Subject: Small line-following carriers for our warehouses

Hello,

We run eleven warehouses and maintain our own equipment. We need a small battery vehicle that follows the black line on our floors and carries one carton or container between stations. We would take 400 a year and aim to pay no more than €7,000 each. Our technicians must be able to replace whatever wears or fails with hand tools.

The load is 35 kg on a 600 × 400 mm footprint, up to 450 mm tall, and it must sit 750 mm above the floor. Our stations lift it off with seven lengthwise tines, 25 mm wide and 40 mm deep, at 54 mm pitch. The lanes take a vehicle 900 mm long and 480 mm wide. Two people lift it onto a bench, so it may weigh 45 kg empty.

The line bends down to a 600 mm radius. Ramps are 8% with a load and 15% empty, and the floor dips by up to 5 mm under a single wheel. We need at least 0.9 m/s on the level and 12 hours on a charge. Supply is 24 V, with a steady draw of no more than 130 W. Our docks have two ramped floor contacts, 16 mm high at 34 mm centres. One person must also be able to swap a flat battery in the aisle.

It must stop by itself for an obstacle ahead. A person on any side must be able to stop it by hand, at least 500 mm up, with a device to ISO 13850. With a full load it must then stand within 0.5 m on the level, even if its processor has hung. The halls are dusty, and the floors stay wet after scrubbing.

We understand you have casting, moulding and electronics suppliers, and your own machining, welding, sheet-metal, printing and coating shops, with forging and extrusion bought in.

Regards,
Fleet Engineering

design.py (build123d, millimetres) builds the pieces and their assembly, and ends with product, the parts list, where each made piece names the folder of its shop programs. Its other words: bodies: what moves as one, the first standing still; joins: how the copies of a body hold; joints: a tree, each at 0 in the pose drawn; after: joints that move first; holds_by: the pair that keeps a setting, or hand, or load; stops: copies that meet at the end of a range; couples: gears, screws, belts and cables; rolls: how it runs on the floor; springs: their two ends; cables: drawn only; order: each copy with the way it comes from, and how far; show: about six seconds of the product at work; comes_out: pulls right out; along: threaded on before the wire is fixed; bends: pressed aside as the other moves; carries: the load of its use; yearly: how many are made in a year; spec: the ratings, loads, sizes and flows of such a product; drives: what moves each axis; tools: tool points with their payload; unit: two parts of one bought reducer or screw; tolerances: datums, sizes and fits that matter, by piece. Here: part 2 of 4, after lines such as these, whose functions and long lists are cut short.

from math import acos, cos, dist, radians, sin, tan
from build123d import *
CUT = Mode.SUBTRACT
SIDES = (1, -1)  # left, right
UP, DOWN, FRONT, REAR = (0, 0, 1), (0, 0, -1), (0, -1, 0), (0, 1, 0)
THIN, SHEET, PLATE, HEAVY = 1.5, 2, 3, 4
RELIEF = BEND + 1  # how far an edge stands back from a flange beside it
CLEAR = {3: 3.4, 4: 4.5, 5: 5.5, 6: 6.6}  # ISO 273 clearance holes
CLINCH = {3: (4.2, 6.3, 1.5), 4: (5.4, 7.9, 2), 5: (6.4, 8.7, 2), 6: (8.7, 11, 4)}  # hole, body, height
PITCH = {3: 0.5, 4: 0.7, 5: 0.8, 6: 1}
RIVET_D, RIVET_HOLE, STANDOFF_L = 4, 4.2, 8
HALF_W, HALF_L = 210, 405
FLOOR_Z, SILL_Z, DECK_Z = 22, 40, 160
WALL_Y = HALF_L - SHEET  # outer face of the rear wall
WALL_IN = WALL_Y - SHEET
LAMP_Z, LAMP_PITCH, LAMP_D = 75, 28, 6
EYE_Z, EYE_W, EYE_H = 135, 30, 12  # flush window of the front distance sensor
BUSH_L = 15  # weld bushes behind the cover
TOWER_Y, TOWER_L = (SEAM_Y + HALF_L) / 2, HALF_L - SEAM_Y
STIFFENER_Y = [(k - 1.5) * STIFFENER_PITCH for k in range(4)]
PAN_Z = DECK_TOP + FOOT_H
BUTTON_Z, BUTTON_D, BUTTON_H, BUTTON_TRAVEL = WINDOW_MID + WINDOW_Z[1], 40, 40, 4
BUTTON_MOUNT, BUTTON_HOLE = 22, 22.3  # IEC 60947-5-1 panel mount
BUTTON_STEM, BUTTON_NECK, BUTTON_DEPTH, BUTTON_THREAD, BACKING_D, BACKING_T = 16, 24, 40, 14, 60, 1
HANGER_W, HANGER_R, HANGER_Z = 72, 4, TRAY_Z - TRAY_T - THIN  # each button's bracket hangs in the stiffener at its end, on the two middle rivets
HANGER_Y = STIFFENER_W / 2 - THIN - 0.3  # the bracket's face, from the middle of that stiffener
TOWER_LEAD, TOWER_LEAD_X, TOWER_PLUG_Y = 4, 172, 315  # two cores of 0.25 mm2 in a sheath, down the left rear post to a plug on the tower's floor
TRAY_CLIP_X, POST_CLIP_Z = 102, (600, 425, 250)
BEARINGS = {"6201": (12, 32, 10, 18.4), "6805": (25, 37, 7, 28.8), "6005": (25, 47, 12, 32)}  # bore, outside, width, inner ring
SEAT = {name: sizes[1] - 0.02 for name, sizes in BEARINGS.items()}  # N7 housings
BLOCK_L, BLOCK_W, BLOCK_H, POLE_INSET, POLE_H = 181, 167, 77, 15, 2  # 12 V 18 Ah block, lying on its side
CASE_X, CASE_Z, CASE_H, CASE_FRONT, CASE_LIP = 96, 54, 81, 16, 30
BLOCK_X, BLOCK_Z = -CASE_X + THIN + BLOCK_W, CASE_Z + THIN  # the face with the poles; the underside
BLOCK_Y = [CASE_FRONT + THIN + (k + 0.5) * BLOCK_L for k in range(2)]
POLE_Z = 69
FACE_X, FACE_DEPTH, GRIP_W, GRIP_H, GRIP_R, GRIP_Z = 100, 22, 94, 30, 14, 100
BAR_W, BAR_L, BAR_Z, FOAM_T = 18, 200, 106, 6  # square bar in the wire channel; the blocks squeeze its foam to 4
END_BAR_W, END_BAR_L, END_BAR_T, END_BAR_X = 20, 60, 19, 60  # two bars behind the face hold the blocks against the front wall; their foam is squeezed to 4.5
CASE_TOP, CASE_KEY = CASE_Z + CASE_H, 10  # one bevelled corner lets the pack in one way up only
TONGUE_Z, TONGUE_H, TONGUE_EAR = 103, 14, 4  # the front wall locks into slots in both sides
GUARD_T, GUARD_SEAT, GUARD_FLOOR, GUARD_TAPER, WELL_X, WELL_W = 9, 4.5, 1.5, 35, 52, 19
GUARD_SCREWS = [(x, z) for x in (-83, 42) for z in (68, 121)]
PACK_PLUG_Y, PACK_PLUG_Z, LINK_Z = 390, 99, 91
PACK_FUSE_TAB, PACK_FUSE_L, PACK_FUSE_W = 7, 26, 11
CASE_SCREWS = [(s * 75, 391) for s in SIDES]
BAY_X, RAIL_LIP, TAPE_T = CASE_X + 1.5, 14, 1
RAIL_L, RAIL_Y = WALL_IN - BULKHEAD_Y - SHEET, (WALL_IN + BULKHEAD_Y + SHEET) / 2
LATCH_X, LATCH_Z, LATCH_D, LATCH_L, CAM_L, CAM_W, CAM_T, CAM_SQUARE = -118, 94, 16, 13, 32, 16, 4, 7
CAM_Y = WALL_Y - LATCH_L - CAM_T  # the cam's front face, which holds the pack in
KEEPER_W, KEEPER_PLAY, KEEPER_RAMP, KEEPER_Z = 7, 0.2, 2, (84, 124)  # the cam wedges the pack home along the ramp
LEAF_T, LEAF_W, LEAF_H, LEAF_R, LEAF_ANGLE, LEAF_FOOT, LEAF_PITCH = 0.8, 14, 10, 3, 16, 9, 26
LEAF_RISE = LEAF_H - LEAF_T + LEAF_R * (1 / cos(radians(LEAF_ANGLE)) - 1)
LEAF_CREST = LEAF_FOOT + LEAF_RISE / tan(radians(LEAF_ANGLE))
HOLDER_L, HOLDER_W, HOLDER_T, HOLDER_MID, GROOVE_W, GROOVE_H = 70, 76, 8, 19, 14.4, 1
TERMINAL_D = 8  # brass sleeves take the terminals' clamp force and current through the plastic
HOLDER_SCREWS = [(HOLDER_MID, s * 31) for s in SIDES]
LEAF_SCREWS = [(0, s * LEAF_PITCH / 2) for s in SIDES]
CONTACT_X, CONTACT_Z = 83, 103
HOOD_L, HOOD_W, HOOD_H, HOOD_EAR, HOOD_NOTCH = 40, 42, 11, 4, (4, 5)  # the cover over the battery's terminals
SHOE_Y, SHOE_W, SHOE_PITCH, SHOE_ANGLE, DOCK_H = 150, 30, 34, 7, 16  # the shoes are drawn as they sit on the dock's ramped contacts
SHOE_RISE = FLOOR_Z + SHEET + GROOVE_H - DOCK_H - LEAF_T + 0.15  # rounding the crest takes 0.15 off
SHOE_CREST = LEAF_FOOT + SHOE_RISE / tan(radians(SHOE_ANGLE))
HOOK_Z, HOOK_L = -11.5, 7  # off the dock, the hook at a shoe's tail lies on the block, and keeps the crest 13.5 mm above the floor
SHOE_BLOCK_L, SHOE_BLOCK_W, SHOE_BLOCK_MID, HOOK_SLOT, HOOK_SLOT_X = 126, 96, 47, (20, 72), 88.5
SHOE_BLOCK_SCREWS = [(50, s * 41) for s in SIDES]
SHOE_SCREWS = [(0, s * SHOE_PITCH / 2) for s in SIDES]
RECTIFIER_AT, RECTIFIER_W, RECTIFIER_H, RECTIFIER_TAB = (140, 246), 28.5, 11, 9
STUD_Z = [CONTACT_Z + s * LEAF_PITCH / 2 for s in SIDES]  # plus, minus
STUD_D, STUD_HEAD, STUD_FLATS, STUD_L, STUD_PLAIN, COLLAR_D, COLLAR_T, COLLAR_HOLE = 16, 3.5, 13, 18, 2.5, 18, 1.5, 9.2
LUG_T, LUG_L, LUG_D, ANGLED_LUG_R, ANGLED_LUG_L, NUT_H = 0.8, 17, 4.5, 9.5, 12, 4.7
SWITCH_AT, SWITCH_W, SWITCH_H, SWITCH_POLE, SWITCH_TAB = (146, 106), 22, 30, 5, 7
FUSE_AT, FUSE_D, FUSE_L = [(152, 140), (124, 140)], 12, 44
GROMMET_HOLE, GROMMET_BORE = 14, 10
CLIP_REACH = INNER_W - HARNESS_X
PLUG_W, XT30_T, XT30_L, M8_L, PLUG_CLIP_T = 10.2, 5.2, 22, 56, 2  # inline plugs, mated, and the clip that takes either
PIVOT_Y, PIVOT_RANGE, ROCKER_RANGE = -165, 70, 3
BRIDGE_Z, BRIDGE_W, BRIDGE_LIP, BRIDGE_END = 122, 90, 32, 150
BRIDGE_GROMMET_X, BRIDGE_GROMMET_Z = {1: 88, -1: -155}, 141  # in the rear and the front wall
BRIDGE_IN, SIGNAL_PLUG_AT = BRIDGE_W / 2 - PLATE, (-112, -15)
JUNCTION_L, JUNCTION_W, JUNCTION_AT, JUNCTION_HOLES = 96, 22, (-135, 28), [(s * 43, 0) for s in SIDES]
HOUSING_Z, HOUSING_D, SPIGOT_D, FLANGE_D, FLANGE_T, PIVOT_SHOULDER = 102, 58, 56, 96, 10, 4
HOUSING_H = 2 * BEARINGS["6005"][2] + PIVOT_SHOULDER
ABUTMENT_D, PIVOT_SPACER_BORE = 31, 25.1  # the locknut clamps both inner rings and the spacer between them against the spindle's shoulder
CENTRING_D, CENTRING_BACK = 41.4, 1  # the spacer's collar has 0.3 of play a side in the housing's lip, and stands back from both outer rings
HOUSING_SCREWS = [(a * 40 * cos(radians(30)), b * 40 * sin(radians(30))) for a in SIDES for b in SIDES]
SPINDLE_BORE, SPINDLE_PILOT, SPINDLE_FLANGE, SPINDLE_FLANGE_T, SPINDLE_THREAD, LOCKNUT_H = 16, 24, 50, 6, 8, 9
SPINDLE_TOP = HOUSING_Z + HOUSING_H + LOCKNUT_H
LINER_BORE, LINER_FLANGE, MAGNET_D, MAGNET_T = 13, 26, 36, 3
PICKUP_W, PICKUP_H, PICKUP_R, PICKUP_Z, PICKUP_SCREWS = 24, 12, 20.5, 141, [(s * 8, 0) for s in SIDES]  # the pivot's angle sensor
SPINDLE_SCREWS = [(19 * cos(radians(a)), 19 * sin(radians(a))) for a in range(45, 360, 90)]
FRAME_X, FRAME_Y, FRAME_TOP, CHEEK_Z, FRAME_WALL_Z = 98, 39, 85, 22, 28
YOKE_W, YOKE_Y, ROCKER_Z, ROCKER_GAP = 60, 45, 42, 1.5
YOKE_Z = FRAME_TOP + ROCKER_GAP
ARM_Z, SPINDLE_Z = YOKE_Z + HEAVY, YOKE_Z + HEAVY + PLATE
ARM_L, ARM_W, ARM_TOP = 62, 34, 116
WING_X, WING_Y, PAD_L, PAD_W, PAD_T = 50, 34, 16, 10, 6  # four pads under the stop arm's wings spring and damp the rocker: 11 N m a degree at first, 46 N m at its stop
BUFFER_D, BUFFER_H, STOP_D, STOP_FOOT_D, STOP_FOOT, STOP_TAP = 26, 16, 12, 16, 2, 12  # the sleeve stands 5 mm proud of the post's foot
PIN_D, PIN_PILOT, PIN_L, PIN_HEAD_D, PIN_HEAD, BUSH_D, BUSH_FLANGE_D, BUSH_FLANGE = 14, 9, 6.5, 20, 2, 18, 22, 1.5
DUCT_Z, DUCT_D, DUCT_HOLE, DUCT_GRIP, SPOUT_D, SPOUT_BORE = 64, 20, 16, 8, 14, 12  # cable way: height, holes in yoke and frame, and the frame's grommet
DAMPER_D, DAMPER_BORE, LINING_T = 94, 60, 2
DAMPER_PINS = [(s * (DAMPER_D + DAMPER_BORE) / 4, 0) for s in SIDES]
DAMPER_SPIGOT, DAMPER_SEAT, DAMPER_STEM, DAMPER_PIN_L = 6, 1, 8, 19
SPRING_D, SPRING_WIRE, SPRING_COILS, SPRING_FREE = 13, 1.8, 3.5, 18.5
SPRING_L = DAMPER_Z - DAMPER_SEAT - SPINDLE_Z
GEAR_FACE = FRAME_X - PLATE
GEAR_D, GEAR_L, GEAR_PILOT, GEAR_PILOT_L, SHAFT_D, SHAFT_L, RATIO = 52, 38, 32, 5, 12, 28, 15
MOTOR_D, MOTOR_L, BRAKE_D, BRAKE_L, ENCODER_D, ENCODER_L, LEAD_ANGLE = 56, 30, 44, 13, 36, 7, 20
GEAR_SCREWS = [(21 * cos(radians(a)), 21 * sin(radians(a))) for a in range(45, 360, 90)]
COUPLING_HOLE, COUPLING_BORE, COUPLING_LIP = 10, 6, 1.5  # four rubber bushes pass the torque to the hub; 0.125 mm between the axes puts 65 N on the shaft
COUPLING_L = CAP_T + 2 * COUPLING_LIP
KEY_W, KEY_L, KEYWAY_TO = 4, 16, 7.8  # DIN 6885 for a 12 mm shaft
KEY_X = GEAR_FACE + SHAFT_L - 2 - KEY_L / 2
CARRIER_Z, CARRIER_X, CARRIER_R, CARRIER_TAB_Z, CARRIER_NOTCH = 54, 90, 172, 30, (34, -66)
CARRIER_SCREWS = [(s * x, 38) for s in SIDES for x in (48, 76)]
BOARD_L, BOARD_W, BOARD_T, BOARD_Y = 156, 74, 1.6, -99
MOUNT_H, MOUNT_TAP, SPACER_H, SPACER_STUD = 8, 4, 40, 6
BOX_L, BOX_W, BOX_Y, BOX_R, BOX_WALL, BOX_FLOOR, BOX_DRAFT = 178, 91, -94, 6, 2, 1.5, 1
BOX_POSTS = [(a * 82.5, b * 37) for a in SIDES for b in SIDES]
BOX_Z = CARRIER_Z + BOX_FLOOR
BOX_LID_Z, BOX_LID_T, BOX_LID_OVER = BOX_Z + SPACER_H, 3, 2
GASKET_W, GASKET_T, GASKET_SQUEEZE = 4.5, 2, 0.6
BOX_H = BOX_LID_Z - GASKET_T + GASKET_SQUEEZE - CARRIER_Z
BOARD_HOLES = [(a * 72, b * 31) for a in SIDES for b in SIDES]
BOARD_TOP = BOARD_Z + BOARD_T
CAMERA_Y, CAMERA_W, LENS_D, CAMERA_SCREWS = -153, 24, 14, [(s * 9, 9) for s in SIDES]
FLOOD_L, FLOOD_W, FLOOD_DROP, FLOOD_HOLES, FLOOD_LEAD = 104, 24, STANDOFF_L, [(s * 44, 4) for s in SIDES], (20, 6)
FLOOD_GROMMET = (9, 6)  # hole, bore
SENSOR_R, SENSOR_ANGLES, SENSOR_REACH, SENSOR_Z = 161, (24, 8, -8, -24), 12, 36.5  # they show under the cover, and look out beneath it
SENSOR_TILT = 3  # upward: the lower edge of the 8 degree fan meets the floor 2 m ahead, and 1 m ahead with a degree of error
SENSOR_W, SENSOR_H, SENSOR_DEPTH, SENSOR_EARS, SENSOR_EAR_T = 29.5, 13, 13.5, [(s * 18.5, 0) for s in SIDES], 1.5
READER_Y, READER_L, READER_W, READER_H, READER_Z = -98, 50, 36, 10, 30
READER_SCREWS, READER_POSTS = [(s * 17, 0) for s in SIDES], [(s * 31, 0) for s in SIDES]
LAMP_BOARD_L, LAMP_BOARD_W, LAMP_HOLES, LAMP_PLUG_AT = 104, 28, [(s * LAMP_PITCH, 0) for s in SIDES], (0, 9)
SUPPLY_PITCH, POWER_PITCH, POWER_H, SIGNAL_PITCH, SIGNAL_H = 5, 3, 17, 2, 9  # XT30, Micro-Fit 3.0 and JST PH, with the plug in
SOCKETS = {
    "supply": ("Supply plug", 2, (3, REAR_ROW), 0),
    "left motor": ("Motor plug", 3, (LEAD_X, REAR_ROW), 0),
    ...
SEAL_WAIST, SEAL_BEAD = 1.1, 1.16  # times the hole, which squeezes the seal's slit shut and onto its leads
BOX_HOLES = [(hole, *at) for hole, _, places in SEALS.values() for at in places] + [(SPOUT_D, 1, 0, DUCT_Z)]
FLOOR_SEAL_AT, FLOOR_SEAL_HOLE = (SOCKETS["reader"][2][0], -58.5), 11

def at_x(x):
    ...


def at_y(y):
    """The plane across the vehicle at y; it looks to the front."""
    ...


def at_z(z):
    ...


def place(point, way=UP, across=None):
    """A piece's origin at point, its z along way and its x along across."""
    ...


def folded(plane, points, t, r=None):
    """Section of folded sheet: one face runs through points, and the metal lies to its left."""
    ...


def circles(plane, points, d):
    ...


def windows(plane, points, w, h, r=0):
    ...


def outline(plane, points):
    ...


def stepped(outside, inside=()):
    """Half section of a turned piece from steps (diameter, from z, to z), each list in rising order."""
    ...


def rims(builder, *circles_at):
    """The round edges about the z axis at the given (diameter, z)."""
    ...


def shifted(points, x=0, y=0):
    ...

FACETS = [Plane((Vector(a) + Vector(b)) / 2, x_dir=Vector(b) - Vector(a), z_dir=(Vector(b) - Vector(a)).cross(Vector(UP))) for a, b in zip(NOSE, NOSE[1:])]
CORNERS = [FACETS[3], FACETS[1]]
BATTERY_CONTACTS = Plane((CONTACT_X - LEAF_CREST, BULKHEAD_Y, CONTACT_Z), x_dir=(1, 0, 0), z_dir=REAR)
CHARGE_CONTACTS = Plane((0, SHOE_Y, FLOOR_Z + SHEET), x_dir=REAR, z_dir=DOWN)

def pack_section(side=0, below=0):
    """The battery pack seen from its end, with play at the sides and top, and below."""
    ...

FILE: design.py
def make_stop_arm():
    with BuildPart() as arm:
        extrude(windows(Plane.XY, [(0, 0)], 2 * WING_X, 2 * WING_Y, 3), PLATE)
        extrude(folded(Plane.YZ, [(0, 0), (ARM_L, 0), (ARM_L, ARM_TOP - ARM_Z)], PLATE), ARM_W / 2, both=True)
        extrude(circles(Plane.XY, [(0, 0)], SPINDLE_PILOT + 0.3), PLATE, mode=CUT)
        extrude(circles(Plane.XY, SPINDLE_SCREWS, CLEAR[5]), PLATE, mode=CUT)
        extrude(circles(Plane.XY, DAMPER_PINS, DAMPER_STEM + 0.3), PLATE, mode=CUT)
    return arm.part


def make_damper_disc():
    with BuildPart() as disc:
        revolve(stepped([(DAMPER_D, 0, PLATE)], [(DAMPER_BORE, 0, PLATE)]), Axis.Z)
        extrude(circles(Plane.XY, DAMPER_PINS, DAMPER_SPIGOT), PLATE, mode=CUT)
    return disc.part


def make_damper_pin():
    """Is pressed into the disc, guides a spring, and slides in the stop arm as the lining wears; z = 0 lies under the disc."""
    spigot, top = DAMPER_SPIGOT + 0.03, PLATE - 0.2
    with BuildPart() as pin:
        revolve(stepped([(DAMPER_STEM, -DAMPER_PIN_L, -DAMPER_SEAT), (SPRING_D, -DAMPER_SEAT, 0), (spigot, 0, top)]), Axis.Z)
        chamfer(rims(pin, (DAMPER_STEM, -DAMPER_PIN_L)), 0.8)
        chamfer(rims(pin, (spigot, top)), 0.3)
    return pin.part


def make_damper_spring():
    """Drawn as fitted."""
    with BuildPart() as spring:
        revolve(stepped([(SPRING_D, 0, SPRING_L)], [(SPRING_D - 2 * SPRING_WIRE, 0, SPRING_L)]), Axis.Z)
    return spring.part


def make_rocker_pad():
    """Drawn free."""
    with BuildPart() as pad:
        extrude(windows(Plane.XY, [(0, 0)], PAD_L, PAD_W), PAD_T)
    return pad.part


def make_stop_post():
    """Carries the buffer that ends the pivot's travel; z = 0 lies under the bridge."""
    low = -BUFFER_H - STOP_FOOT
    with BuildPart() as post:
        revolve(stepped([(STOP_FOOT_D, low, -BUFFER_H), (STOP_D, -BUFFER_H, 0)], [(6 - PITCH[6], low, -STOP_TAP), (6, -STOP_TAP, 0)]), Axis.Z)  # M6
        chamfer(rims(post, (STOP_D, 0), (STOP_FOOT_D, low)), 0.5)
    return post.part


def make_spindle():
    """z = 0 is the underside of its flange."""
    seat, shoulder, top = BEARINGS["6005"][0], HOUSING_Z - SPINDLE_Z, SPINDLE_TOP - SPINDLE_Z
    thread, pilot = top - SPINDLE_THREAD, 1 - HEAVY - PLATE
    with BuildPart() as spindle:
        outside = [(SPINDLE_PILOT, pilot, 0), (SPINDLE_FLANGE, 0, SPINDLE_FLANGE_T), (ABUTMENT_D, SPINDLE_FLANGE_T, shoulder), (seat - 0.01, shoulder, thread - 3), (22.6, thread - 3, thread), (seat - 0.01, thread, top)]  # M25 x 1.5 for a KMK5 locknut
        revolve(stepped(outside, [(SPINDLE_BORE, pilot, top)]), Axis.Z)
        chamfer(rims(spindle, (seat - 0.01, top), (SPINDLE_BORE, top), (SPINDLE_BORE, pilot)), 1)
        chamfer(rims(spindle, (SPINDLE_PILOT, pilot), (SPINDLE_FLANGE, SPINDLE_FLANGE_T)), 0.5)
        extrude(circles(Plane.XY, SPINDLE_SCREWS, 5), SPINDLE_FLANGE_T, mode=CUT)  # M5
    return spindle.part


def make_pivot_spacer():
    """As long as the housing's lip, so that the locknut's force passes by the balls. Its collar keeps it in line until the spindle is in."""
    low, high = CENTRING_BACK, PIVOT_SHOULDER - CENTRING_BACK
    with BuildPart() as spacer:
        revolve(stepped([(ABUTMENT_D, 0, low), (CENTRING_D, low, high), (ABUTMENT_D, high, PIVOT_SHOULDER)], [(PIVOT_SPACER_BORE, 0, PIVOT_SHOULDER)]), Axis.Z)
        chamfer(rims(spacer, (PIVOT_SPACER_BORE, 0), (PIVOT_SPACER_BORE, PIVOT_SHOULDER)), 0.5)
    return spacer.part


def make_spindle_liner():
    """Keeps the leads off the steel and centres the magnet; z = 0 lies on the spindle's top."""
    seat, low = SPINDLE_BORE + 0.1, YOKE_Z + 1 - SPINDLE_TOP
    with BuildPart() as liner:
        revolve(stepped([(seat, low, 0), (LINER_FLANGE, 0, MAGNET_T)], [(LINER_BORE, low, MAGNET_T)]), Axis.Z)
        chamfer(rims(liner, (LINER_BORE, MAGNET_T)), 2)
        chamfer(rims(liner, (seat, low), (LINER_BORE, low), (LINER_FLANGE, MAGNET_T)), 0.5)
    return liner.part


def make_pivot_housing():
    seat, width = SEAT["6005"], BEARINGS["6005"][2]
    face = BRIDGE_Z - HOUSING_Z
    with BuildPart() as housing:
        outside = [(HOUSING_D, 0, face - FLANGE_T), (FLANGE_D, face - FLANGE_T, face), (SPIGOT_D, face, HOUSING_H)]
        revolve(stepped(outside, [(seat, 0, width), (seat - 5, width, HOUSING_H - width), (seat, HOUSING_H - width, HOUSING_H)]), Axis.Z)
        chamfer(rims(housing, (seat, 0), (seat, HOUSING_H), (HOUSING_D, 0), (FLANGE_D, face - FLANGE_T), (FLANGE_D, face)), 0.5)
        chamfer(rims(housing, (SPIGOT_D, HOUSING_H)), 1)
        extrude(circles(at_z(face), HOUSING_SCREWS, 6), -FLANGE_T, mode=CUT)  # M6
    return housing.part


def make_rocker_pin():
    """z = 0 lies on the frame's wall."""
    with BuildPart() as pin:
        outside = [(PIN_PILOT - 0.03, 0.5 - PLATE, 0), (PIN_D - 0.07, 0, PIN_L), (PIN_HEAD_D, PIN_L, PIN_L + PIN_HEAD)]
        revolve(stepped(outside, [(6.2, 0.5 - PLATE, PIN_L + PIN_HEAD)]), Axis.Z)
        chamfer(rims(pin, (PIN_PILOT - 0.03, 0.5 - PLATE), (PIN_D - 0.07, 0)), 0.3)
    return pin.part


def make_rocker_bush():
    """z = 0 lies on the inner face of the yoke's leg."""
    with BuildPart() as bush:
        revolve(stepped([(BUSH_FLANGE_D, -BUSH_FLANGE, 0), (BUSH_D + 0.04, 0, HEAVY)], [(PIN_D, -BUSH_FLANGE, HEAVY)]), Axis.Z)
        chamfer(rims(bush, (BUSH_D + 0.04, HEAVY), (PIN_D, HEAVY)), 0.3)
    return bush.part


def sensor_place(angle):
    """A sensor bracket's clamp screw, on the carrier's underside, seen from the pivot."""
    return Rot(0, 0, angle) * Pos(0, -SENSOR_R, CARRIER_Z - SHEET)


def sensor_face():
    """The front of a sensor bracket's leg, at the sensor's middle."""
    drop, tilt = SENSOR_Z - CARRIER_Z + SHEET, radians(SENSOR_TILT)
    return Plane((0, drop * tan(tilt) - SENSOR_REACH, drop), x_dir=(1, 0, 0), z_dir=(0, -cos(tilt), sin(tilt)))


def make_sensor_carrier():
    rear, (notch_x, notch_y) = -FRAME_Y - RELIEF, CARRIER_NOTCH
    top = at_z(CARRIER_Z)
    with BuildPart() as carrier:
        with BuildSketch(top) as plan:
            Circle(CARRIER_R)
            with Locations((0, rear)):
                Rectangle(2 * CARRIER_X, CARRIER_R, align=(Align.CENTER, Align.MAX), mode=Mode.INTERSECT)
            fillet(plan.vertices().group_by(Axis.Y)[0], 6)
        extrude(amount=-SHEET)
        extrude(folded(Plane.YZ, [(-FRAME_Y, CARRIER_TAB_Z), (-FRAME_Y, CARRIER_Z), (notch_y, CARRIER_Z)], SHEET), CARRIER_X, both=True)
        extrude(windows(top, [(0, 0)], 2 * notch_x, -2 * notch_y, 4), -CARRIER_Z, mode=CUT)
        extrude(circles(at_y(-FRAME_Y), CARRIER_SCREWS, CLEAR[5]), SHEET, mode=CUT)
        extrude(circles(top, shifted(BOARD_HOLES, y=BOARD_Y) + shifted(BOX_POSTS, y=BOX_Y) + shifted(FLOOD_HOLES, y=CAMERA_Y), CLINCH[3][0]), -SHEET, mode=CUT)
        extrude(circles(top, shifted(CAMERA_SCREWS, y=CAMERA_Y), CLEAR[3]), -SHEET, mode=CUT)
        extrude(circles(top, [(0, CAMERA_Y)], LENS_D + 1), -SHEET, mode=CUT)
        extrude(circles(top, shifted([FLOOD_LEAD], y=CAMERA_Y), FLOOD_GROMMET[0]), -SHEET, mode=CUT)
        extrude(circles(top, [tuple(sensor_place(a).position)[:2] for a in SENSOR_ANGLES] + shifted(READER_POSTS, y=READER_Y), CLEAR[4]), -SHEET, mode=CUT)
    return carrier.part


def make_sensor_bracket():
    """Swivels on one clamp screw at its origin; the sensor looks to -y."""
    face = sensor_face()
    with BuildPart() as bracket:
        extrude(folded(Plane.YZ, [(7, 0), (-SENSOR_REACH, 0), tuple(face.origin)[1:]], SHEET), 11, both=True)
        extrude(windows(face, [(0, 0)], 47, SENSOR_H, 2), -SHEET)
        extrude(circles(face, SENSOR_EARS, CLINCH[3][0]), -SHEET, mode=CUT)
        extrude(circles(Plane.XY, [(0, 0)], CLINCH[4][0]), -SHEET, mode=CUT)
    return bracket.part


def make_reader_holder():
    """Keeps the RFID coil 22 mm below the steel; z = 0 lies on the reader."""
    height = CARRIER_Z - SHEET - READER_Z
    with BuildPart() as holder:
        extrude(windows(Plane.XY, [(0, 0)], 76, READER_W, 6), 3)
        extrude(circles(Plane.XY, READER_POSTS, 11), height)
        fillet([e for e in holder.edges().filter_by(GeomType.CIRCLE) if abs(e.radius - 5.5) < 1e-3 and abs(e.arc_center.Z - 3) < 1e-3], 1)
        extrude(circles(Plane.XY, READER_POSTS, 3), height, mode=CUT)  # pilots for 3.9 mm tapping screws
        extrude(circles(Plane.XY, READER_SCREWS, CLEAR[3]), 3, mode=CUT)
    return holder.part


def circuit_board(length, width, holes, t=BOARD_T, hole=3.2, r=2):
    with BuildPart() as board:
        extrude(windows(Plane.XY, [(0, 0)], length, width, r), t)
        extrude(circles(Plane.XY, holes, hole), t, mode=CUT)
    return board.part


def make_control_board():
    pins = shifted([(s * SUPPLY_PITCH / 2, 0) for s in SIDES], *SOCKETS["supply"][2])
    with BuildPart() as board:
        add(circuit_board(BOARD_L, BOARD_W, BOARD_HOLES))
        extrude(circles(Plane.XY, pins, 1.8), BOARD_T, mode=CUT)  # for the XT30's pins
    return board.part


def make_lamp_board():
    return circuit_board(LAMP_BOARD_L, LAMP_BOARD_W, LAMP_HOLES)


def make_flood_board():
    with BuildPart() as board:
        add(circuit_board(FLOOD_L, FLOOD_W, FLOOD_HOLES))
        extrude(circles(Plane.XY, [(0, 0)], LENS_D + 1), BOARD_T, mode=CUT)
    return board.part


def make_junction_board():
    return circuit_board(JUNCTION_L, JUNCTION_W, JUNCTION_HOLES)


def make_box_moulding():
    """The board's box as it leaves the mould."""
    inset = BOX_WALL - BOX_FLOOR * tan(radians(BOX_DRAFT))
    with BuildPart() as box:
        extrude(windows(at_z(CARRIER_Z), [(0, BOX_Y)], BOX_L, BOX_W, BOX_R), BOX_H, taper=-BOX_DRAFT)
        extrude(windows(at_z(BOX_Z), [(0, BOX_Y)], BOX_L - 2 * inset, BOX_W - 2 * inset, BOX_R - inset), BOX_H, taper=-BOX_DRAFT, mode=CUT)
        fillet(box.edges().group_by(Axis.Z)[1], 1)
        fillet(box.edges().group_by(Axis.Z)[0], 1 + BOX_FLOOR)
        extrude(circles(at_z(CARRIER_Z), shifted(BOARD_HOLES, y=BOARD_Y) + shifted(BOX_POSTS, y=BOX_Y), CLEAR[3]), BOX_FLOOR, mode=CUT)
        extrude(circles(at_z(CARRIER_Z), shifted(READER_POSTS, y=READER_Y), CLEAR[4]), BOX_FLOOR, mode=CUT)
        extrude(circles(at_z(CARRIER_Z), [FLOOR_SEAL_AT], FLOOR_SEAL_HOLE), BOX_FLOOR, mode=CUT)
    return box.part


def make_board_box():
    """Shuts the control board off from the wheel well; it is plastic for the radio."""
    with BuildPart() as box:
        add(make_box_moulding())
        for hole, wall, x, z in BOX_HOLES:
            extrude(circles(at_y(BOX_Y), [(x, z)], hole), -wall * BOX_W, mode=CUT)
    return box.part


def lid_outline(inset=0):
    grow = BOX_LID_OVER - inset
    return windows(Plane.XY, [(0, 0)], BOX_L + 2 * grow, BOX_W + 2 * grow, BOX_R + grow)


def make_board_lid():
    with BuildPart() as lid:
        extrude(lid_outline(), BOX_LID_T)
        extrude(circles(Plane.XY, BOX_POSTS, CLEAR[3]), BOX_LID_T, mode=CUT)
    return lid.part


def make_lid_gasket():
    """Drawn free."""
    with BuildPart() as gasket:
        extrude(lid_outline(), GASKET_T)
        extrude(lid_outline(GASKET_W), GASKET_T, mode=CUT)
    return gasket.part

# ---------------------------------------------------------------- battery and contacts

def make_battery_case():
    front, lip, wall = CASE_FRONT + 2 * THIN + 1, CASE_X - CASE_LIP, CASE_FRONT + THIN / 2
    right_low, left_low, *key, right_top = pack_section()
    seat, (low, high) = CAM_Y - KEEPER_PLAY, KEEPER_Z
    with BuildPart() as case:
        extrude(folded(at_y(front), [(-lip, CASE_TOP), right_top, right_low, left_low, *key, (lip, CASE_TOP)], THIN), WALL_IN - front, dir=REAR)
        extrude(folded(Plane.YZ, [(CASE_FRONT, CASE_TOP - THIN), (CASE_FRONT, CASE_Z), (CASE_FRONT + 30, CASE_Z)], THIN), CASE_X - 2 * THIN - 1, both=True)
        extrude(outline(at_y(CASE_FRONT), [*key, (CASE_X, CASE_TOP)]), THIN, dir=REAR, mode=CUT)
        for s in SIDES:  # a slotted ear on each side takes a tongue of the front wall
            extrude(windows(at_x(s * CASE_X), [(front, TONGUE_Z)], 2 * (front - CASE_FRONT + TONGUE_EAR), TONGUE_H + 4 * TONGUE_EAR, 2), -s * THIN)
            extrude(windows(at_x(s * CASE_X), [(wall, TONGUE_Z)], THIN + 0.3, TONGUE_H + 0.6), -s * THIN, mode=CUT)
        extrude(windows(at_y(CASE_FRONT), [(0, TONGUE_Z)], 2 * CASE_X, TONGUE_H), -THIN)
        extrude(circles(at_y(CASE_FRONT), [(CONTACT_X, z) for z in STUD_Z], COLLAR_HOLE), -THIN, mode=CUT)
        extrude(circles(at_y(CASE_FRONT), GUARD_SCREWS, CLINCH[3][0]), -THIN, mode=CUT)
        extrude(circles(at_z(CASE_Z), CASE_SCREWS, CLEAR[4]), CASE_H, mode=CUT)
        keeper = [(seat, low), (seat + KEEPER_W, low), (seat + KEEPER_W, high), (seat - KEEPER_RAMP, high), (seat, LATCH_Z + CAM_W / 2)]
        extrude(outline(at_x(-CASE_X), keeper), THIN, dir=(1, 0, 0), mode=CUT)
    return case.part


def make_battery_face():
    """y = 0 is its outer face."""
    low, high, half = CASE_Z + THIN, CASE_TOP - THIN, CASE_X - CASE_KEY - 2 * THIN
    with BuildPart() as face:
        extrude(folded(Plane.YZ, [(-FACE_DEPTH, low), (0, low), (0, high), (-FACE_DEPTH, high)], SHEET), half, both=True)
        extrude(windows(Plane.XZ, [(0, (low + high) / 2)], 2 * FACE_X, high - low - 2 * RELIEF), SHEET)
        extrude(windows(Plane.XZ, [(s * (FACE_X + half + SHEET) / 2, (low + high) / 2) for s in SIDES], FACE_X - half - SHEET, high - low, 2), SHEET)
        extrude(windows(Plane.XZ, [(0, GRIP_Z)], GRIP_W, GRIP_H, GRIP_R), SHEET, mode=CUT)
        extrude(circles(at_z(low), shifted(CASE_SCREWS, y=-HALF_L), CLINCH[4][0]), high - low, mode=CUT)
    return face.part


def make_contact_guard():
    """The pack's nose: its taper finds the bay, and each stud lies 4 mm deep in a well of its own. x is across, y is up, and z = 0 lies on the case."""
    with BuildPart() as guard:
        extrude(outline(Plane.XY, pack_section()), GUARD_SEAT, dir=UP)
        extrude(guard.faces().sort_by(Axis.Z)[-1], GUARD_T - GUARD_SEAT, taper=GUARD_TAPER)
        extrude(windows(Plane.XY, [(s * CASE_X, TONGUE_Z) for s in SIDES], 2 * THIN + 1, TONGUE_H + 4 * TONGUE_EAR + 1), GUARD_SEAT, mode=CUT)  # for the case's ears
        extrude(windows(at_z(GUARD_FLOOR), [(CASE_X, z) for z in STUD_Z], 2 * (CASE_X - WELL_X), WELL_W, 2), GUARD_T, mode=CUT)
        extrude(circles(Plane.XY, [(CONTACT_X, z) for z in STUD_Z], COLLAR_D + 0.6), GUARD_T, mode=CUT)
        extrude(windows(Plane.XY, [(-20, CASE_Z + CASE_H / 2)], 110, CASE_H - 16, 6), GUARD_T, mode=CUT)
        extrude(circles(Plane.XY, GUARD_SCREWS, CLINCH[3][0] + 0.3), GUARD_T, mode=CUT)
        extrude(circles(at_z(GUARD_SEAT), GUARD_SCREWS, 8), GUARD_T, mode=CUT)
    return guard.part


def make_end_bar():
    with BuildPart() as bar:
        extrude(windows(Plane.XY, [(0, 0)], END_BAR_W, END_BAR_L), END_BAR_T)
    return bar.part


def make_end_pad():
    """Drawn free."""
    with BuildPart() as pad:
        extrude(windows(Plane.XY, [(0, 0)], BAR_W, END_BAR_L), FOAM_T)
    return pad.part


def make_latch_cam():
    with BuildPart() as cam:
        with BuildSketch():
            with Locations(((CAM_L - CAM_W / 2) / 2, 0)):
                RectangleRounded(CAM_L + CAM_W / 2, CAM_W, 5)
            Rectangle(CAM_SQUARE + 0.2, CAM_SQUARE + 0.2, mode=CUT)
        extrude(amount=CAM_T)
    return cam.part


def make_pole_spacer():
    """Keeps the blocks out of the wire channel."""
    with BuildPart() as bar:
        extrude(windows(Plane.XY, [(0, 0)], BAR_W, BAR_L), BAR_W)
    return bar.part


def make_spacer_foam():
    """Drawn free."""
    with BuildPart() as foam:
        extrude(windows(Plane.XY, [(0, 0)], BAR_W, BAR_L), FOAM_T)
    return foam.part


def make_contact_stud():
    """A spanner holds it by its flats while the nuts are tightened."""
    with BuildPart() as stud:
        revolve(stepped([(STUD_D, -STUD_HEAD, 0), (5, 0, STUD_L)]), Axis.Z)  # M5
        chamfer(rims(stud, (STUD_D, -STUD_HEAD), (5, STUD_L)), 0.5)
        extrude(windows(Plane.XY, [(0, s * (STUD_FLATS + STUD_D) / 2) for s in SIDES], STUD_D, STUD_D), -STUD_HEAD, mode=CUT)
    return stud.part


def make_stud_collar():
    with BuildPart() as collar:
        revolve(stepped([(COLLAR_D, -COLLAR_T, 0), (COLLAR_HOLE - 0.2, 0, 0.7)], [(5.2, -COLLAR_T, 0.7)]), Axis.Z)
    return collar.part


def make_contact_block():
    with BuildPart() as block:
        extrude(windows(Plane.XY, [(HOLDER_MID, 0)], HOLDER_L, HOLDER_W, 4), -HOLDER_T)
        extrude(windows(Plane.XY, shifted(LEAF_SCREWS, x=HOLDER_MID), HOLDER_L, GROOVE_W), -GROOVE_H, mode=CUT)
        extrude(circles(Plane.XY, LEAF_SCREWS, TERMINAL_D + 0.1), -HOLDER_T, mode=CUT)
        extrude(circles(Plane.XY, HOLDER_SCREWS, CLEAR[4]), -HOLDER_T, mode=CUT)
    return block.part


def make_contact_leaf():
    section = [(-8, 0), (LEAF_FOOT, 0), (LEAF_CREST, LEAF_RISE), (LEAF_CREST + 7, LEAF_RISE - 7 * tan(radians(LEAF_ANGLE)))]
    with BuildPart() as leaf:
        extrude(folded(Plane.XZ, section, LEAF_T, LEAF_R), LEAF_W / 2, both=True)
        extrude(circles(Plane.XY, [(0, 0)], CLEAR[5]), LEAF_T, mode=CUT)
    return leaf.part


def make_terminal_cover():
    """Keeps fingers and swarf off the battery's terminals; z = 0 lies on the back of the contact block."""
    ear = (HOLDER_W - HOOD_W) / 2 + THIN
    with BuildPart() as cover:
        extrude(windows(Plane.XY, [(0, 0)], HOOD_L, HOOD_W, 3), HOOD_H)
        fillet(cover.edges().group_by(Axis.Z)[-1], 1)
        extrude(windows(Plane.XY, [(HOLDER_MID - 5, s * (HOLDER_W - ear) / 2) for s in SIDES], 24, ear, 1), HOOD_EAR)
        extrude(windows(Plane.XY, [(0, 0)], HOOD_L - 2 * THIN, HOOD_W - 2 * THIN, THIN), HOOD_H - THIN, mode=CUT)
        for end, leaf in ((1, 1), (1, -1), (-1, -1)):  # for the three wires
            extrude(windows(Plane.XY, [(end * HOOD_L / 2, leaf * LEAF_PITCH / 2)], 4 * THIN, HOOD_NOTCH[0]), HOOD_NOTCH[1], mode=CUT)
        extrude(circles(Plane.XY, HOLDER_SCREWS, CLEAR[4]), HOOD_EAR, mode=CUT)
    return cover.part


def make_shoe_block():
    """Its grooves are the shoes' upper stop; the bar behind its slot is their lower one."""
    with BuildPart() as block:
        extrude(windows(Plane.XY, [(SHOE_BLOCK_MID, 0)], SHOE_BLOCK_L, SHOE_BLOCK_W, 4), -HOLDER_T)
        extrude(windows(Plane.XY, shifted(SHOE_SCREWS, x=SHOE_BLOCK_MID), SHOE_BLOCK_L, SHOE_W + GROOVE_W - LEAF_W), -GROOVE_H, mode=CUT)
        extrude(windows(Plane.XY, [(HOOK_SLOT_X, 0)], *HOOK_SLOT, 3), -HOLDER_T, mode=CUT)
        extrude(circles(Plane.XY, SHOE_SCREWS, TERMINAL_D + 0.1), -HOLDER_T, mode=CUT)
        extrude(circles(Plane.XY, SHOE_BLOCK_SCREWS, CLEAR[4]), -HOLDER_T, mode=CUT)
    return block.part


def make_shoe_leaf():
    """A ramp each way and no free end under the floor: what it runs over pushes it up into the tub."""
    tail = SHOE_CREST + SHOE_RISE - HOOK_Z  # at 45 degrees
    section = [(-8, 0), (LEAF_FOOT, 0), (SHOE_CREST, SHOE_RISE), (tail, HOOK_Z), (tail + HOOK_L, HOOK_Z)]
    with BuildPart() as leaf:
        extrude(folded(Plane.XZ, section, LEAF_T, LEAF_R), SHOE_W / 2, both=True)
        extrude(circles(Plane.XY, [(0, 0)], CLEAR[5]), LEAF_T, mode=CUT)
    return leaf.part


# ---------------------------------------------------------------- bought units

def make_gearbox_housing():
    """z = 0 is its mounting face."""
    with BuildPart() as housing:
        revolve(stepped([(GEAR_D, -GEAR_L, 0), (GEAR_PILOT, 0, GEAR_PILOT_L)], [(40, -GEAR_L, -12), (SHAFT_D + 0.05, -12, GEAR_PILOT_L)]), Axis.Z)
        chamfer(rims(housing, (GEAR_PILOT, GEAR_PILOT_L), (GEAR_D, 0)), 0.5)
        extrude(circles(Plane.XY, GEAR_SCREWS, 4), -9, mode=CUT)
    return housing.part


def make_gearbox_output():
    """The last planet carrier with its keyed shaft and retaining ring."""
    clip = GEAR_PILOT_L + 0.1
    with BuildPart() as output:
        revolve(stepped([(38, 2 - GEAR_L, -12.1), (SHAFT_D - 0.01, -12.1, clip), (SHAFT_D + 1.6, clip, clip + 1), (SHAFT_D - 0.01, clip + 1, SHAFT_L)], [(10, 2 - GEAR_L, -22), (0, -22, SHAFT_L)]), Axis.Z)
        chamfer(rims(output, (SHAFT_D - 0.01, SHAFT_L)), 0.5)
        with BuildSketch(at_x(SHAFT_D / 2 - 2.5)):
            with Locations((0, KEY_X - GEAR_FACE)):
                SlotOverall(KEY_L, KEY_W, rotation=90)
        extrude(amount=KEY_W, mode=CUT)
    return output.part


def make_motor_stator():
    with BuildPart() as stator:
        revolve(stepped([(MOTOR_D, 0, MOTOR_L)], [(6.05, 0, 4), (33, 4, MOTOR_L - 4), (6.05, MOTOR_L - 4, MOTOR_L)]), Axis.Z)
        chamfer(rims(stator, (MOTOR_D, 0), (MOTOR_D, MOTOR_L)), 1.5)
        extrude(windows(at_x(MOTOR_D / 2 - 2), [(0, MOTOR_L / 2)], 7, 13, 2), 4)  # outlet of the three phases
    return stator.part


def make_motor_rotor():
    """Magnet ring, shaft and sun pinion; z = 0 as on the stator."""
    with BuildPart() as rotor:
        revolve(stepped([(6, 2 - BRAKE_L - ENCODER_L, 4.1), (32, 4.1, MOTOR_L - 4.1), (6, MOTOR_L - 4.1, MOTOR_L + 3), (9.6, MOTOR_L + 3, MOTOR_L + 14)]), Axis.Z)
    return rotor.part


def make_motor_brake():
    with BuildPart() as brake:
        revolve(stepped([(BRAKE_D, 0, 8), (BRAKE_D - 6, 8, 10), (BRAKE_D, 10, BRAKE_L)], [(6.2, 0, BRAKE_L)]), Axis.Z)
        extrude(circles(at_x(BRAKE_D / 2 - 2), [(0, 4)], 5), 3)
    return brake.part


def make_motor_encoder():
    with BuildPart() as encoder:
        revolve(stepped([(ENCODER_D, 0, ENCODER_L)], [(0, 0, 1.5), (6.2, 1.5, ENCODER_L)]), Axis.Z)
        chamfer(rims(encoder, (ENCODER_D, 0)), 1)
        extrude(windows(at_x(ENCODER_D / 2 - 2), [(0, ENCODER_L / 2)], 8, 4.5), 3)
    return encoder.part


def make_key():
    with BuildPart() as key:
        with BuildSketch(at_x(SHAFT_D / 2 - 2.5)):
            SlotOverall(KEY_L, KEY_W, rotation=90)
        extrude(amount=KEY_W)
    return key.part


def make_circlip():
    with BuildPart() as clip:
        with BuildSketch():
            with Locations((-0.6, 0)):
                Circle(14.3)
            with Locations((14, 0)):
                RectangleRounded(5, 9, 1.5)
            Circle(23.9 / 2, mode=CUT)
            Rectangle(20, 1.5, align=(Align.MIN, Align.CENTER), mode=CUT)
            with Locations((14.2, 2.6), (14.2, -2.6)):
                Circle(1, mode=CUT)
        extrude(amount=1.2)
    return clip.part


def make_locknut():
    with BuildPart() as locknut:
        revolve(stepped([(32, 0, 1.5), (38, 1.5, LOCKNUT_H)], [(25, 0, LOCKNUT_H)]), Axis.Z)
        with PolarLocations(19, 4):
            Box(4, 5, 2 * LOCKNUT_H, mode=CUT)
    return locknut.part


def make_camera():
    with BuildPart() as camera:
        extrude(windows(Plane.XY, [(0, 0)], CAMERA_W, CAMERA_W, 2), CAMERA_W)
        revolve(stepped([(LENS_D, -13, 0)], [(9, -13, -12), (0, -12, 0)]), Axis.Z)
        extrude(circles(Plane.XY, CAMERA_SCREWS, 3), 6, mode=CUT)
    return camera.part


def make_distance_sensor():
    """Looks along z from the back of its ears."""
    with BuildPart() as sensor:
        extrude(windows(Plane.XY, [(0, 0)], 44.5, 7.5, 3.5), SENSOR_EAR_T)
        extrude(windows(Plane.XY, [(0, 0)], SENSOR_W, SENSOR_H), 7)
        extrude(windows(Plane.XY, [(0, 0)], SENSOR_W, 8.4), SENSOR_DEPTH)
        extrude(circles(at_z(SENSOR_DEPTH), [(-10, 0), (9, 0)], 6), -1, mode=CUT)  # emitter and receiver
        extrude(circles(Plane.XY, SENSOR_EARS, 3.2), SENSOR_EAR_T, mode=CUT)
    return sensor.part


def make_reader():
    with BuildPart() as reader:
        extrude(windows(Plane.XY, [(0, 0)], READER_L, READER_W, 4), -READER_H)
        chamfer(reader.edges().group_by(Axis.Z)[0], 1)
        extrude(circles(Plane.XY, READER_SCREWS, 3), -7, mode=CUT)
    return reader.part


def make_battery_block():
    """The poles stand on x = 0."""
    poles = [(e * (BLOCK_L / 2 - POLE_INSET), POLE_Z - BLOCK_Z) for e in SIDES]
    with BuildPart() as block:
        Box(BLOCK_W, BLOCK_L, BLOCK_H, align=(Align.MAX, Align.CENTER, Align.MIN))
        fillet(block.edges(), 3)
        extrude(circles(Plane.YZ, poles, 12), POLE_H)
        extrude(circles(at_x(POLE_H), poles, 5), -10, mode=CUT)
    return block.part


def make_pack_fuse():
    """A capped holder, bolted to one pole by the tab at its origin; its lead leaves along x."""
    middle = [(PACK_FUSE_TAB + PACK_FUSE_L / 2, 0)]
    with BuildPart() as fuse:
        extrude(windows(Plane.XY, [(2, 0)], 2 * PACK_FUSE_TAB, PACK_FUSE_W - 1, 2), LUG_T)
        extrude(circles(Plane.XY, [(0, 0)], 5.3), LUG_T, mode=CUT)
        extrude(windows(Plane.XY, middle, PACK_FUSE_L, PACK_FUSE_W, 2), PACK_FUSE_W - 3)
        extrude(windows(Plane.XY, middle, PACK_FUSE_L - 10, PACK_FUSE_W - 3, 1), PACK_FUSE_W)
    return fuse.part


def make_rectifier():
    with BuildPart() as bridge:
        extrude(windows(Plane.XY, [(0, 0)], RECTIFIER_W, RECTIFIER_W, 3), RECTIFIER_H)
        extrude(windows(Plane.XY, [(a * RECTIFIER_TAB, b * RECTIFIER_TAB) for a in SIDES for b in SIDES], 6.3, 0.8), 2 * RECTIFIER_H)
        extrude(circles(Plane.XY, [(0, 0)], 5.3), RECTIFIER_H, mode=CUT)
    return bridge.part


def make_pivot_sensor():
    """Reads the ring magnet from its side; z = 0 lies on the bridge's wall."""
    with BuildPart() as sensor:
        extrude(windows(Plane.XY, [(0, 0)], PICKUP_W, PICKUP_H, 2), BRIDGE_IN - PICKUP_R)
        chamfer(sensor.edges().group_by(Axis.Z)[-1], 1)
        extrude(circles(Plane.XY, PICKUP_SCREWS, 3), 7, mode=CUT)
    return sensor.part


def make_inline_plug():
    """XT30, mated, lying along y; the chamfered side is minus."""
    with BuildPart() as pair:
        with BuildSketch(Plane.XZ) as section:
            Rectangle(PLUG_W, XT30_T, align=(Align.CENTER, Align.MIN))
            chamfer(section.vertices().group_by(Axis.X)[0], 1.5)
        extrude(amount=XT30_L / 2, both=True)
    return pair.part


def make_signal_plug():
    """M8, mated, lying along y."""
    with BuildPart() as pair:
        extrude(circles(Plane.XZ, [(0, PLUG_W / 2)], PLUG_W - 3), M8_L / 2, both=True)
        extrude(circles(Plane.XZ, [(0, PLUG_W / 2)], PLUG_W), M8_L / 2 - 8, both=True)
    return pair.part


def make_plug_clip():
    """Its jaws are drawn free."""
    grip = PLUG_W - 0.2
    with BuildPart() as clip:
        extrude(windows(Plane.XY, [(0, 0)], 16, 16, 2), -PLUG_CLIP_T)
        for s in SIDES:
            jaw = [(grip / 2, 0), (grip / 2 + 1.2, 0), (grip / 2 + 1.2, 10), (grip / 2 - 0.6, 10), (grip / 2 - 0.6, 9), (grip / 2, 8)]
            extrude(outline(Plane.XZ, [(s * x, z) for x, z in jaw]), 4, both=True)
    return clip.part


def make_rocker_nut():
    with BuildPart() as flanged:
        add(nut(6, 10, 6, 2))
        revolve(stepped([(14, 0, 1.2)], [(6, 0, 1.2)]), Axis.Z)
    return flanged.part


def make_ring_lug():
    with BuildPart() as lug:
        with BuildSketch():
            Circle(5)
            Rectangle(LUG_L - 6, 4, align=(Align.MIN, Align.CENTER))
            Circle(2.65, mode=CUT)
        extrude(amount=LUG_T)
        extrude(circles(at_x(LUG_L), [(0, LUG_D / 2 + 0.1)], LUG_D), -8)
    return lug.part


def make_angled_lug():
    with BuildPart() as lug:
        with BuildSketch():
            Circle(5)
            Rectangle(ANGLED_LUG_R, 4, align=(Align.MIN, Align.CENTER))
            Circle(2.65, mode=CUT)
        extrude(amount=LUG_T)
        extrude(circles(Plane.XY, [(ANGLED_LUG_R, 0)], LUG_D), ANGLED_LUG_L)
    return lug.part


def make_switch():
    with BuildPart() as switch:
        extrude(windows(Plane.XY, [(0, 0)], SWITCH_W + 3, SWITCH_H + 3, 1.5), 2)
        extrude(windows(Plane.XY, [(0, 0)], SWITCH_W, SWITCH_H), -20)
        extrude(outline(Plane.YZ, [(-12, 2), (12, 2), (12, 5.5), (0, 3.5), (-12, 3)]), 8.5, both=True)  # rocker
        for s in SIDES:  # barbs, and two 6.3 mm tabs for each pole
            extrude(outline(Plane.YZ, [(s * SWITCH_H / 2, -SHEET), (s * (SWITCH_H / 2 + 0.6), -SHEET), (s * SWITCH_H / 2, -9)]), 4, both=True)
            extrude(windows(at_z(-20), [(e * SWITCH_POLE, s * SWITCH_TAB) for e in SIDES], 6.3, 0.8), -9)
    return switch.part


def make_emergency_switch():
    """Holds the latch and the contact, whose two terminals lie under the cap at its back; z = 0 lies on the bracket."""
    lip, floor = BUTTON_NECK - 2, BUTTON_NECK - 6 - BUTTON_TRAVEL
    with BuildPart() as body:
        outside = [(BUTTON_MOUNT - 2, -BUTTON_DEPTH, -BUTTON_THREAD), (BUTTON_MOUNT, -BUTTON_THREAD, BACKING_T), (30, BACKING_T, BUTTON_NECK)]
        revolve(stepped(outside, [(0, -BUTTON_DEPTH, floor), (BUTTON_STEM + 4, floor, lip), (BUTTON_STEM + 0.2, lip, BUTTON_NECK)]), Axis.Z)
        chamfer(rims(body, (BUTTON_MOUNT - 2, -BUTTON_DEPTH), (BUTTON_MOUNT, -BUTTON_THREAD), (30, BUTTON_NECK)), 0.8)
    return body.part


def make_emergency_button():
    """The mushroom head, drawn released; z = 0 as on its switch."""
    lip, under = BUTTON_NECK - 2, BUTTON_NECK + BUTTON_TRAVEL
    with BuildPart() as head:
        revolve(stepped([(BUTTON_STEM + 3.6, lip - 3, lip), (BUTTON_STEM, lip, under), (BUTTON_D, under, BUTTON_H)]), Axis.Z)
        fillet(rims(head, (BUTTON_D, BUTTON_H)), 7)
        fillet(rims(head, (BUTTON_D, under)), 1)
    return head.part


def make_fuse_holder():
    with BuildPart() as holder:
        revolve(stepped([(10.5, 6 - FUSE_L, -12), (FUSE_D, -12, 0), (16, 0, 2), (13, 2, 6)]), Axis.Z)
        extrude(windows(at_z(6), [(0, 0)], 9, 1.4), -1.5, mode=CUT)
        extrude(windows(at_z(6 - FUSE_L), [(0, s * 3) for s in SIDES], 4.8, 0.8), -6)
    return holder.part


def make_latch_housing():
    with BuildPart() as housing:
        revolve(stepped([(LATCH_D, -11, 0), (22, 0, 2)], [(10, -11, -1), (14, -1, 2)]), Axis.Z)
        with BuildSketch(at_z(-6)):  # the quadrant in which the spindle's lug turns
            Circle(6.8)
            with Locations((-1.5, 1.5)):
                Rectangle(10, 10, align=(Align.MIN, Align.MAX), mode=Mode.INTERSECT)
        extrude(amount=3, mode=CUT)
    return housing.part


def make_latch_spindle():
    shoulder = -LATCH_L
    with BuildPart() as spindle:
        revolve(stepped([(9.9, shoulder, -0.95), (13.9, -0.95, 2)]), Axis.Z)
        extrude(windows(at_z(shoulder), [(0, 0)], CAM_SQUARE, CAM_SQUARE, 0.5), 0.3 - CAM_T)
        extrude(windows(at_z(-5.95), [(3.2, 0)], 6.4, 3), 2.9)
        extrude(windows(at_z(2), [(0, 0)], 12, 2), -2, mode=CUT)  # coin slot
        extrude(circles(at_z(shoulder - CAM_T), [(0, 0)], 4), 8.5, mode=CUT)
    return spindle.part


def make_lamp_lens():
    with BuildPart() as lens:
        revolve(stepped([(LAMP_D, -BUSH_L, 0), (LAMP_D + 2, 0, 1.5)]), Axis.Z)
        fillet(rims(lens, (LAMP_D + 2, 1.5)), 1.2)
    return lens.part


def make_weld_bush():
    with BuildPart() as bush:
        revolve(stepped([(6, 0, BUSH_L)], [(0, 0, BUSH_L - 8), (3, BUSH_L - 8, BUSH_L)]), Axis.Z)
    return bush.part


def make_board_mount():
    with BuildPart() as mount:
        revolve(stepped([(3, -6, 0), (8, 0, MOUNT_H)], [(0, -6, MOUNT_H - MOUNT_TAP), (3, MOUNT_H - MOUNT_TAP, MOUNT_H)]), Axis.Z)
    return mount.part


def make_lid_spacer():
    with BuildPart() as spacer:
        with BuildSketch():
            RegularPolygon(5.5 / 2, 6, major_radius=False)
        extrude(amount=SPACER_H)
        extrude(circles(Plane.XY, [(0, 0)], 3), -SPACER_STUD)
        extrude(circles(at_z(SPACER_H), [(0, 0)], 3), -8, mode=CUT)
    return spacer.part


def make_cable_clip():
    with BuildPart() as clip:
        extrude(windows(Plane.XY, [(0, 0)], 16, 24, 2), 2)
        extrude(windows(Plane.YZ, [(0, (CLIP_REACH + 7) / 2)], 14, CLIP_REACH + 5, 4), 3, both=True)
        extrude(windows(Plane.YZ, [(0, CLIP_REACH)], 11, 11, 2.5), 3, both=True, mode=CUT)
    return clip.part


def make_glide_tape():
    with BuildPart() as tape:
        extrude(windows(Plane.XY, [(0, 0)], RAIL_LIP - 2 * THIN - 1, RAIL_L - 20), TAPE_T)
    return tape.part


def grommet(t, hole=GROMMET_HOLE, bore=GROMMET_BORE):
    """Split, so that it closes round a lead whose plug has passed the hole in the sheet."""
    with BuildPart() as ring:
        revolve(stepped([(hole + 1.4, -1.5, 0), (hole, 0, t), (hole + 4, t, t + 1.5)], [(bore, -1.5, t + 1.5)]), Axis.Z)
        chamfer(rims(ring, (hole + 1.4, -1.5)), 1)  # the bead that is pushed through
        Box(hole, 0.2, 4 * hole, align=(Align.MIN, Align.CENTER, Align.CENTER), mode=CUT)
    return ring.part


def lead_seal(t, hole, leads):
    """Split, and closes round leads (offset, diameter); a plug that is wider than the hole gets its contacts inside the box."""
    with BuildPart() as seal:
        revolve(stepped([(SEAL_BEAD * hole, -1.5, 0), (SEAL_WAIST * hole, 0, t), (hole + 2, t, t + 1.5)]), Axis.Z)
        chamfer(rims(seal, (SEAL_BEAD * hole, -1.5)), 1.2)
        for x, d in leads:
            extrude(circles(Plane.XY, [(x, 0)], d), hole, both=True, mode=CUT)
        with Locations((min(leads)[0], 0)):
            Box(2 * hole, 0.2, 4 * hole, align=(Align.MIN, Align.CENTER, Align.CENTER), mode=CUT)
    return seal.part


def make_duct_grommet():
    """Split; it grips the leads in the frame's wall, and its spout takes them through the yoke's hole into the board's box."""
    end = PLATE - FRAME_Y - BOX_Y - BOX_W / 2 + THIN
    with BuildPart() as ring:
        outside = [(DUCT_HOLE + 1.4, -1.5, 0), (DUCT_HOLE, 0, PLATE), (DUCT_HOLE + 3, PLATE, PLATE + 1.2), (SPOUT_D, PLATE + 1.2, end)]
        revolve(stepped(outside, [(DUCT_GRIP, -1.5, PLATE), (SPOUT_BORE, PLATE, end)]), Axis.Z)
        chamfer(rims(ring, (DUCT_HOLE + 1.4, -1.5)), 1)
        Box(DUCT_HOLE, 0.2, 4 * DUCT_HOLE, align=(Align.MIN, Align.CENTER, Align.CENTER), mode=CUT)
    return ring.part


def make_coupling_bush():
    """z = 0 lies on the hub."""
    lip = COUPLING_HOLE + 2
    with BuildPart() as bush:
        revolve(stepped([(lip, 0, COUPLING_LIP), (COUPLING_HOLE, COUPLING_LIP, COUPLING_L - COUPLING_LIP), (lip, COUPLING_L - COUPLING_LIP, COUPLING_L)], [(COUPLING_BORE, 0, COUPLING_L)]), Axis.Z)
        chamfer(rims(bush, (lip, 0), (lip, COUPLING_L)), 0.8)
    return bush.part


def make_grip_trim():
    """Rounds the edge by which the pack is carried."""
    with BuildPart() as trim:
        for grow, z, high in ((0.7, -1.5, 1.5), (0, 0, SHEET), (2, SHEET, 1.5)):
            extrude(windows(at_z(z), [(0, 0)], GRIP_W + 2 * grow, GRIP_H + 2 * grow, GRIP_R + grow), high)
        extrude(windows(Plane.XY, [(0, 0)], GRIP_W - 4, GRIP_H - 4, GRIP_R - 2), SHEET + 1.5, both=True, mode=CUT)
        fillet([e for face in trim.faces().filter_by(Axis.Z) if not -1 < face.center().Z < SHEET + 1 for e in face.inner_wires()[0].edges()], 1.5)
    return trim.part


def make_supply_plug():
    """XT30: the board's socket with the lead's plug in it; the chamfered end is minus."""
    with BuildPart() as pair:
        with BuildSketch() as plan:
            Rectangle(PLUG_W, XT30_T)
            chamfer(plan.vertices().group_by(Axis.X)[0], 1.5)
        extrude(amount=POWER_H)
    return pair.part


def plug(ways, pitch, height, depth):
    """A board socket with its keyed plug and latch in it."""
    length = (ways + 1) * pitch
    with BuildPart() as pair:
        extrude(windows(Plane.XY, [(0, 0)], length, depth), height * 0.6)
        extrude(windows(Plane.XY, [(0, 0)], length - 1, depth - 1, 0.4), height)
        extrude(windows(at_z(height * 0.4), [(0, depth / 2)], pitch, 1.6), height * 0.5)
    return pair.part


def make_lamp_plug():
    """Side entry: the lead leaves along +y."""
    with BuildPart() as pair:
        extrude(windows(Plane.XY, [(0, 0)], 3 * SIGNAL_PITCH, 7.6), 4.8)
        extrude(windows(at_z(0.5), [(0, 4)], 3 * SIGNAL_PITCH - 1, 5), 3.8)
    return pair.part


# ---------------------------------------------------------------- standard parts

def screw(kind, d, length):
    head, high, key = {
        "ISO4762": {4: (7, 4, 3), 5: (8.5, 5, 4), 6: (10, 6, 5)},
        "ISO7380": {3: (5.7, 1.65, 2), 3.9: (7.5, 2.8, 2.5), 4: (7.6, 2.2, 2.5), 5: (9.5, 2.75, 3), 6: (10.5, 3.3, 4)},
    }[kind][d]
    with BuildPart() as bolt:
        with BuildSketch(Plane.XZ):
            with BuildLine():
                shank = Polyline((key * 0.6, high), (0, high), (0, -length), (0.4 * d, -length), (d / 2, 0.1 * d - length), (d / 2, 0), (head / 2, 0))
                if kind == "ISO4762":
                    Polyline(shank @ 1, (head / 2, 0.9 * high), (head / 2 - 0.1 * high, high), shank @ 0)
                else:
                    rim = Line(shank @ 1, (head / 2, 0.15 * high))
                    RadiusArc(rim @ 1, shank @ 0, -0.6 * head)
            make_face()
        revolve(axis=Axis.Z)
        with BuildSketch(at_z(high)):
            RegularPolygon(key / 2, 6, major_radius=False)
        extrude(amount=-0.55 * high, mode=CUT)
    return bolt.part


def nut(d, flats, high, collar=0):
    with BuildPart() as hexagon:
        with BuildSketch():
            RegularPolygon(flats / 2, 6, major_radius=False)
        extrude(amount=high)
        if collar:
            extrude(circles(at_z(high), [(0, 0)], flats - 0.6), collar)
        extrude(circles(Plane.XY, [(0, 0)], d), high + collar, mode=CUT)
    return hexagon.part


def ring(bore, d, high):
    with BuildPart() as part:
        revolve(stepped([(d, 0, high)], [(bore, 0, high)]), Axis.Z)
    return part.part


def clinch_nut(d):
    hole, body, high = CLINCH[d]
    with BuildPart() as part:
        revolve(stepped([(hole, -0.9, 0), (body, 0, high)], [(d, -0.9, high)]), Axis.Z)
    return part.part


def bearing(name):
    """Inner and outer ring."""
    bore, d, width, split = BEARINGS[name]
    return ring(bore, split, width), ring(split + 0.1, d, width)


def rivet(grip):
    """A blind rivet as set: its head on z = 0, its bulb behind the grip."""
    with BuildPart() as part:
        revolve(stepped([(RIVET_D + 1.6, -grip - 2.5, -grip), (RIVET_D, -grip, 0), (2 * RIVET_D, 0, 1.2)], [(0, -grip - 2.5, -1), (2, -1, 1.2)]), Axis.Z)
        fillet(rims(part, (2 * RIVET_D, 1.2), (RIVET_D + 1.6, -grip - 2.5)), 1)
    return part.part


# ---------------------------------------------------------------- where the repeated pieces go

UNIT = Pos(0, PIVOT_Y)
BOARD = UNIT * Pos(0, BOARD_Y, BOARD_TOP)
FLOOD = UNIT * Pos(0, CAMERA_Y, CARRIER_Z - FLOOD_DROP) * Rot(0, 180, 0)
LATCH = place((LATCH_X, WALL_Y, LATCH_Z), REAR, (1, 0, 0))
CHANNEL = place((CASE_X - THIN, BLOCK_Y[0] + BLOCK_L / 2, BAR_Z), (-1, 0, 0), UP)
FLIP = Rot(180, 0, 0)
CONTACTS, TERMINALS = [BATTERY_CONTACTS.location, CHARGE_CONTACTS.location], [LEAF_SCREWS, SHOE_SCREWS]
STUDS = [place((CONTACT_X, CASE_FRONT, z), REAR, (1, 0, 0)) for z in STUD_Z]
STUD_LUGS = [place((CONTACT_X, CASE_FRONT + THIN + COLLAR_T + NUT_H, z), REAR, UP) for z in STUD_Z]
JUNCTION = UNIT * Pos(*JUNCTION_AT, BRIDGE_Z + STANDOFF_L + BOARD_T)
BOX_LID = UNIT * Pos(0, BOX_Y, BOX_LID_Z)
LAMP_BOARDS = [f.location * Pos(0, LAMP_Z, -SHEET - BUSH_L - BOARD_T) for f in CORNERS]

BRACKETS = [UNIT * sensor_place(a) for a in SENSOR_ANGLES]
SENSORS = [b * sensor_face().location for b in BRACKETS]
EYE = FACETS[2].location * Pos(0, EYE_Z, -SHEET - BUSH_L - SENSOR_EAR_T)
ROCKER_ENDS = [UNIT * place((0, s * FRAME_Y, ROCKER_Z), (0, s, 0)) for s in SIDES]
GROMMETS = [(BRIDGE_GROMMET_X[s], PIVOT_Y + s * BRIDGE_IN, BRIDGE_GROMMET_Z) for s in SIDES]  # rear, front
PICKUP = UNIT * place((0, -BRIDGE_IN, PICKUP_Z), REAR, (1, 0, 0))
SUPPLY_PLUG = UNIT * Pos(BRIDGE_GROMMET_X[1], 0, BRIDGE_Z + PLATE + PLUG_CLIP_T)
SIGNAL_PLUG = UNIT * Pos(*SIGNAL_PLUG_AT, BRIDGE_Z + PLATE + PLUG_CLIP_T) * Rot(0, 0, 90)
PACK_PLUG = place((CASE_X - THIN - PLUG_CLIP_T, PACK_PLUG_Y, PACK_PLUG_Z), (-1, 0, 0), REAR)
END_BARS = [place((s * END_BAR_X, HALF_L - SHEET, CASE_Z + CASE_H / 2), FRONT, (1, 0, 0)) for s in SIDES]
RECTIFIER = Pos(*RECTIFIER_AT, FLOOR_Z + SHEET)
GUARD = place((0, CASE_FRONT, 0), FRONT, (1, 0, 0))
HANGERS = [Pos(0, TOWER_Y + STIFFENER_Y[-1], HANGER_Z), Pos(0, TOWER_Y + STIFFENER_Y[0], HANGER_Z) * Rot(0, 0, 180)]  # rear, front
BUTTONS = [h * place((0, HANGER_Y, BUTTON_Z - HANGER_Z), REAR, (1, 0, 0)) for h in HANGERS]
HANGER, BUTTON = HANGERS[0], BUTTONS[0]
TOWER_PLUG = Pos(TOWER_LEAD_X, TOWER_PLUG_Y, PAN_Z + THIN + PLUG_CLIP_T)
TOWER_CLIPS = [HANGER * Pos(X=TRAY_CLIP_X) * FLIP] + [place((TOWER_LEAD_X, HALF_L - SHEET, z), FRONT, UP) for z in POST_CLIP_Z]
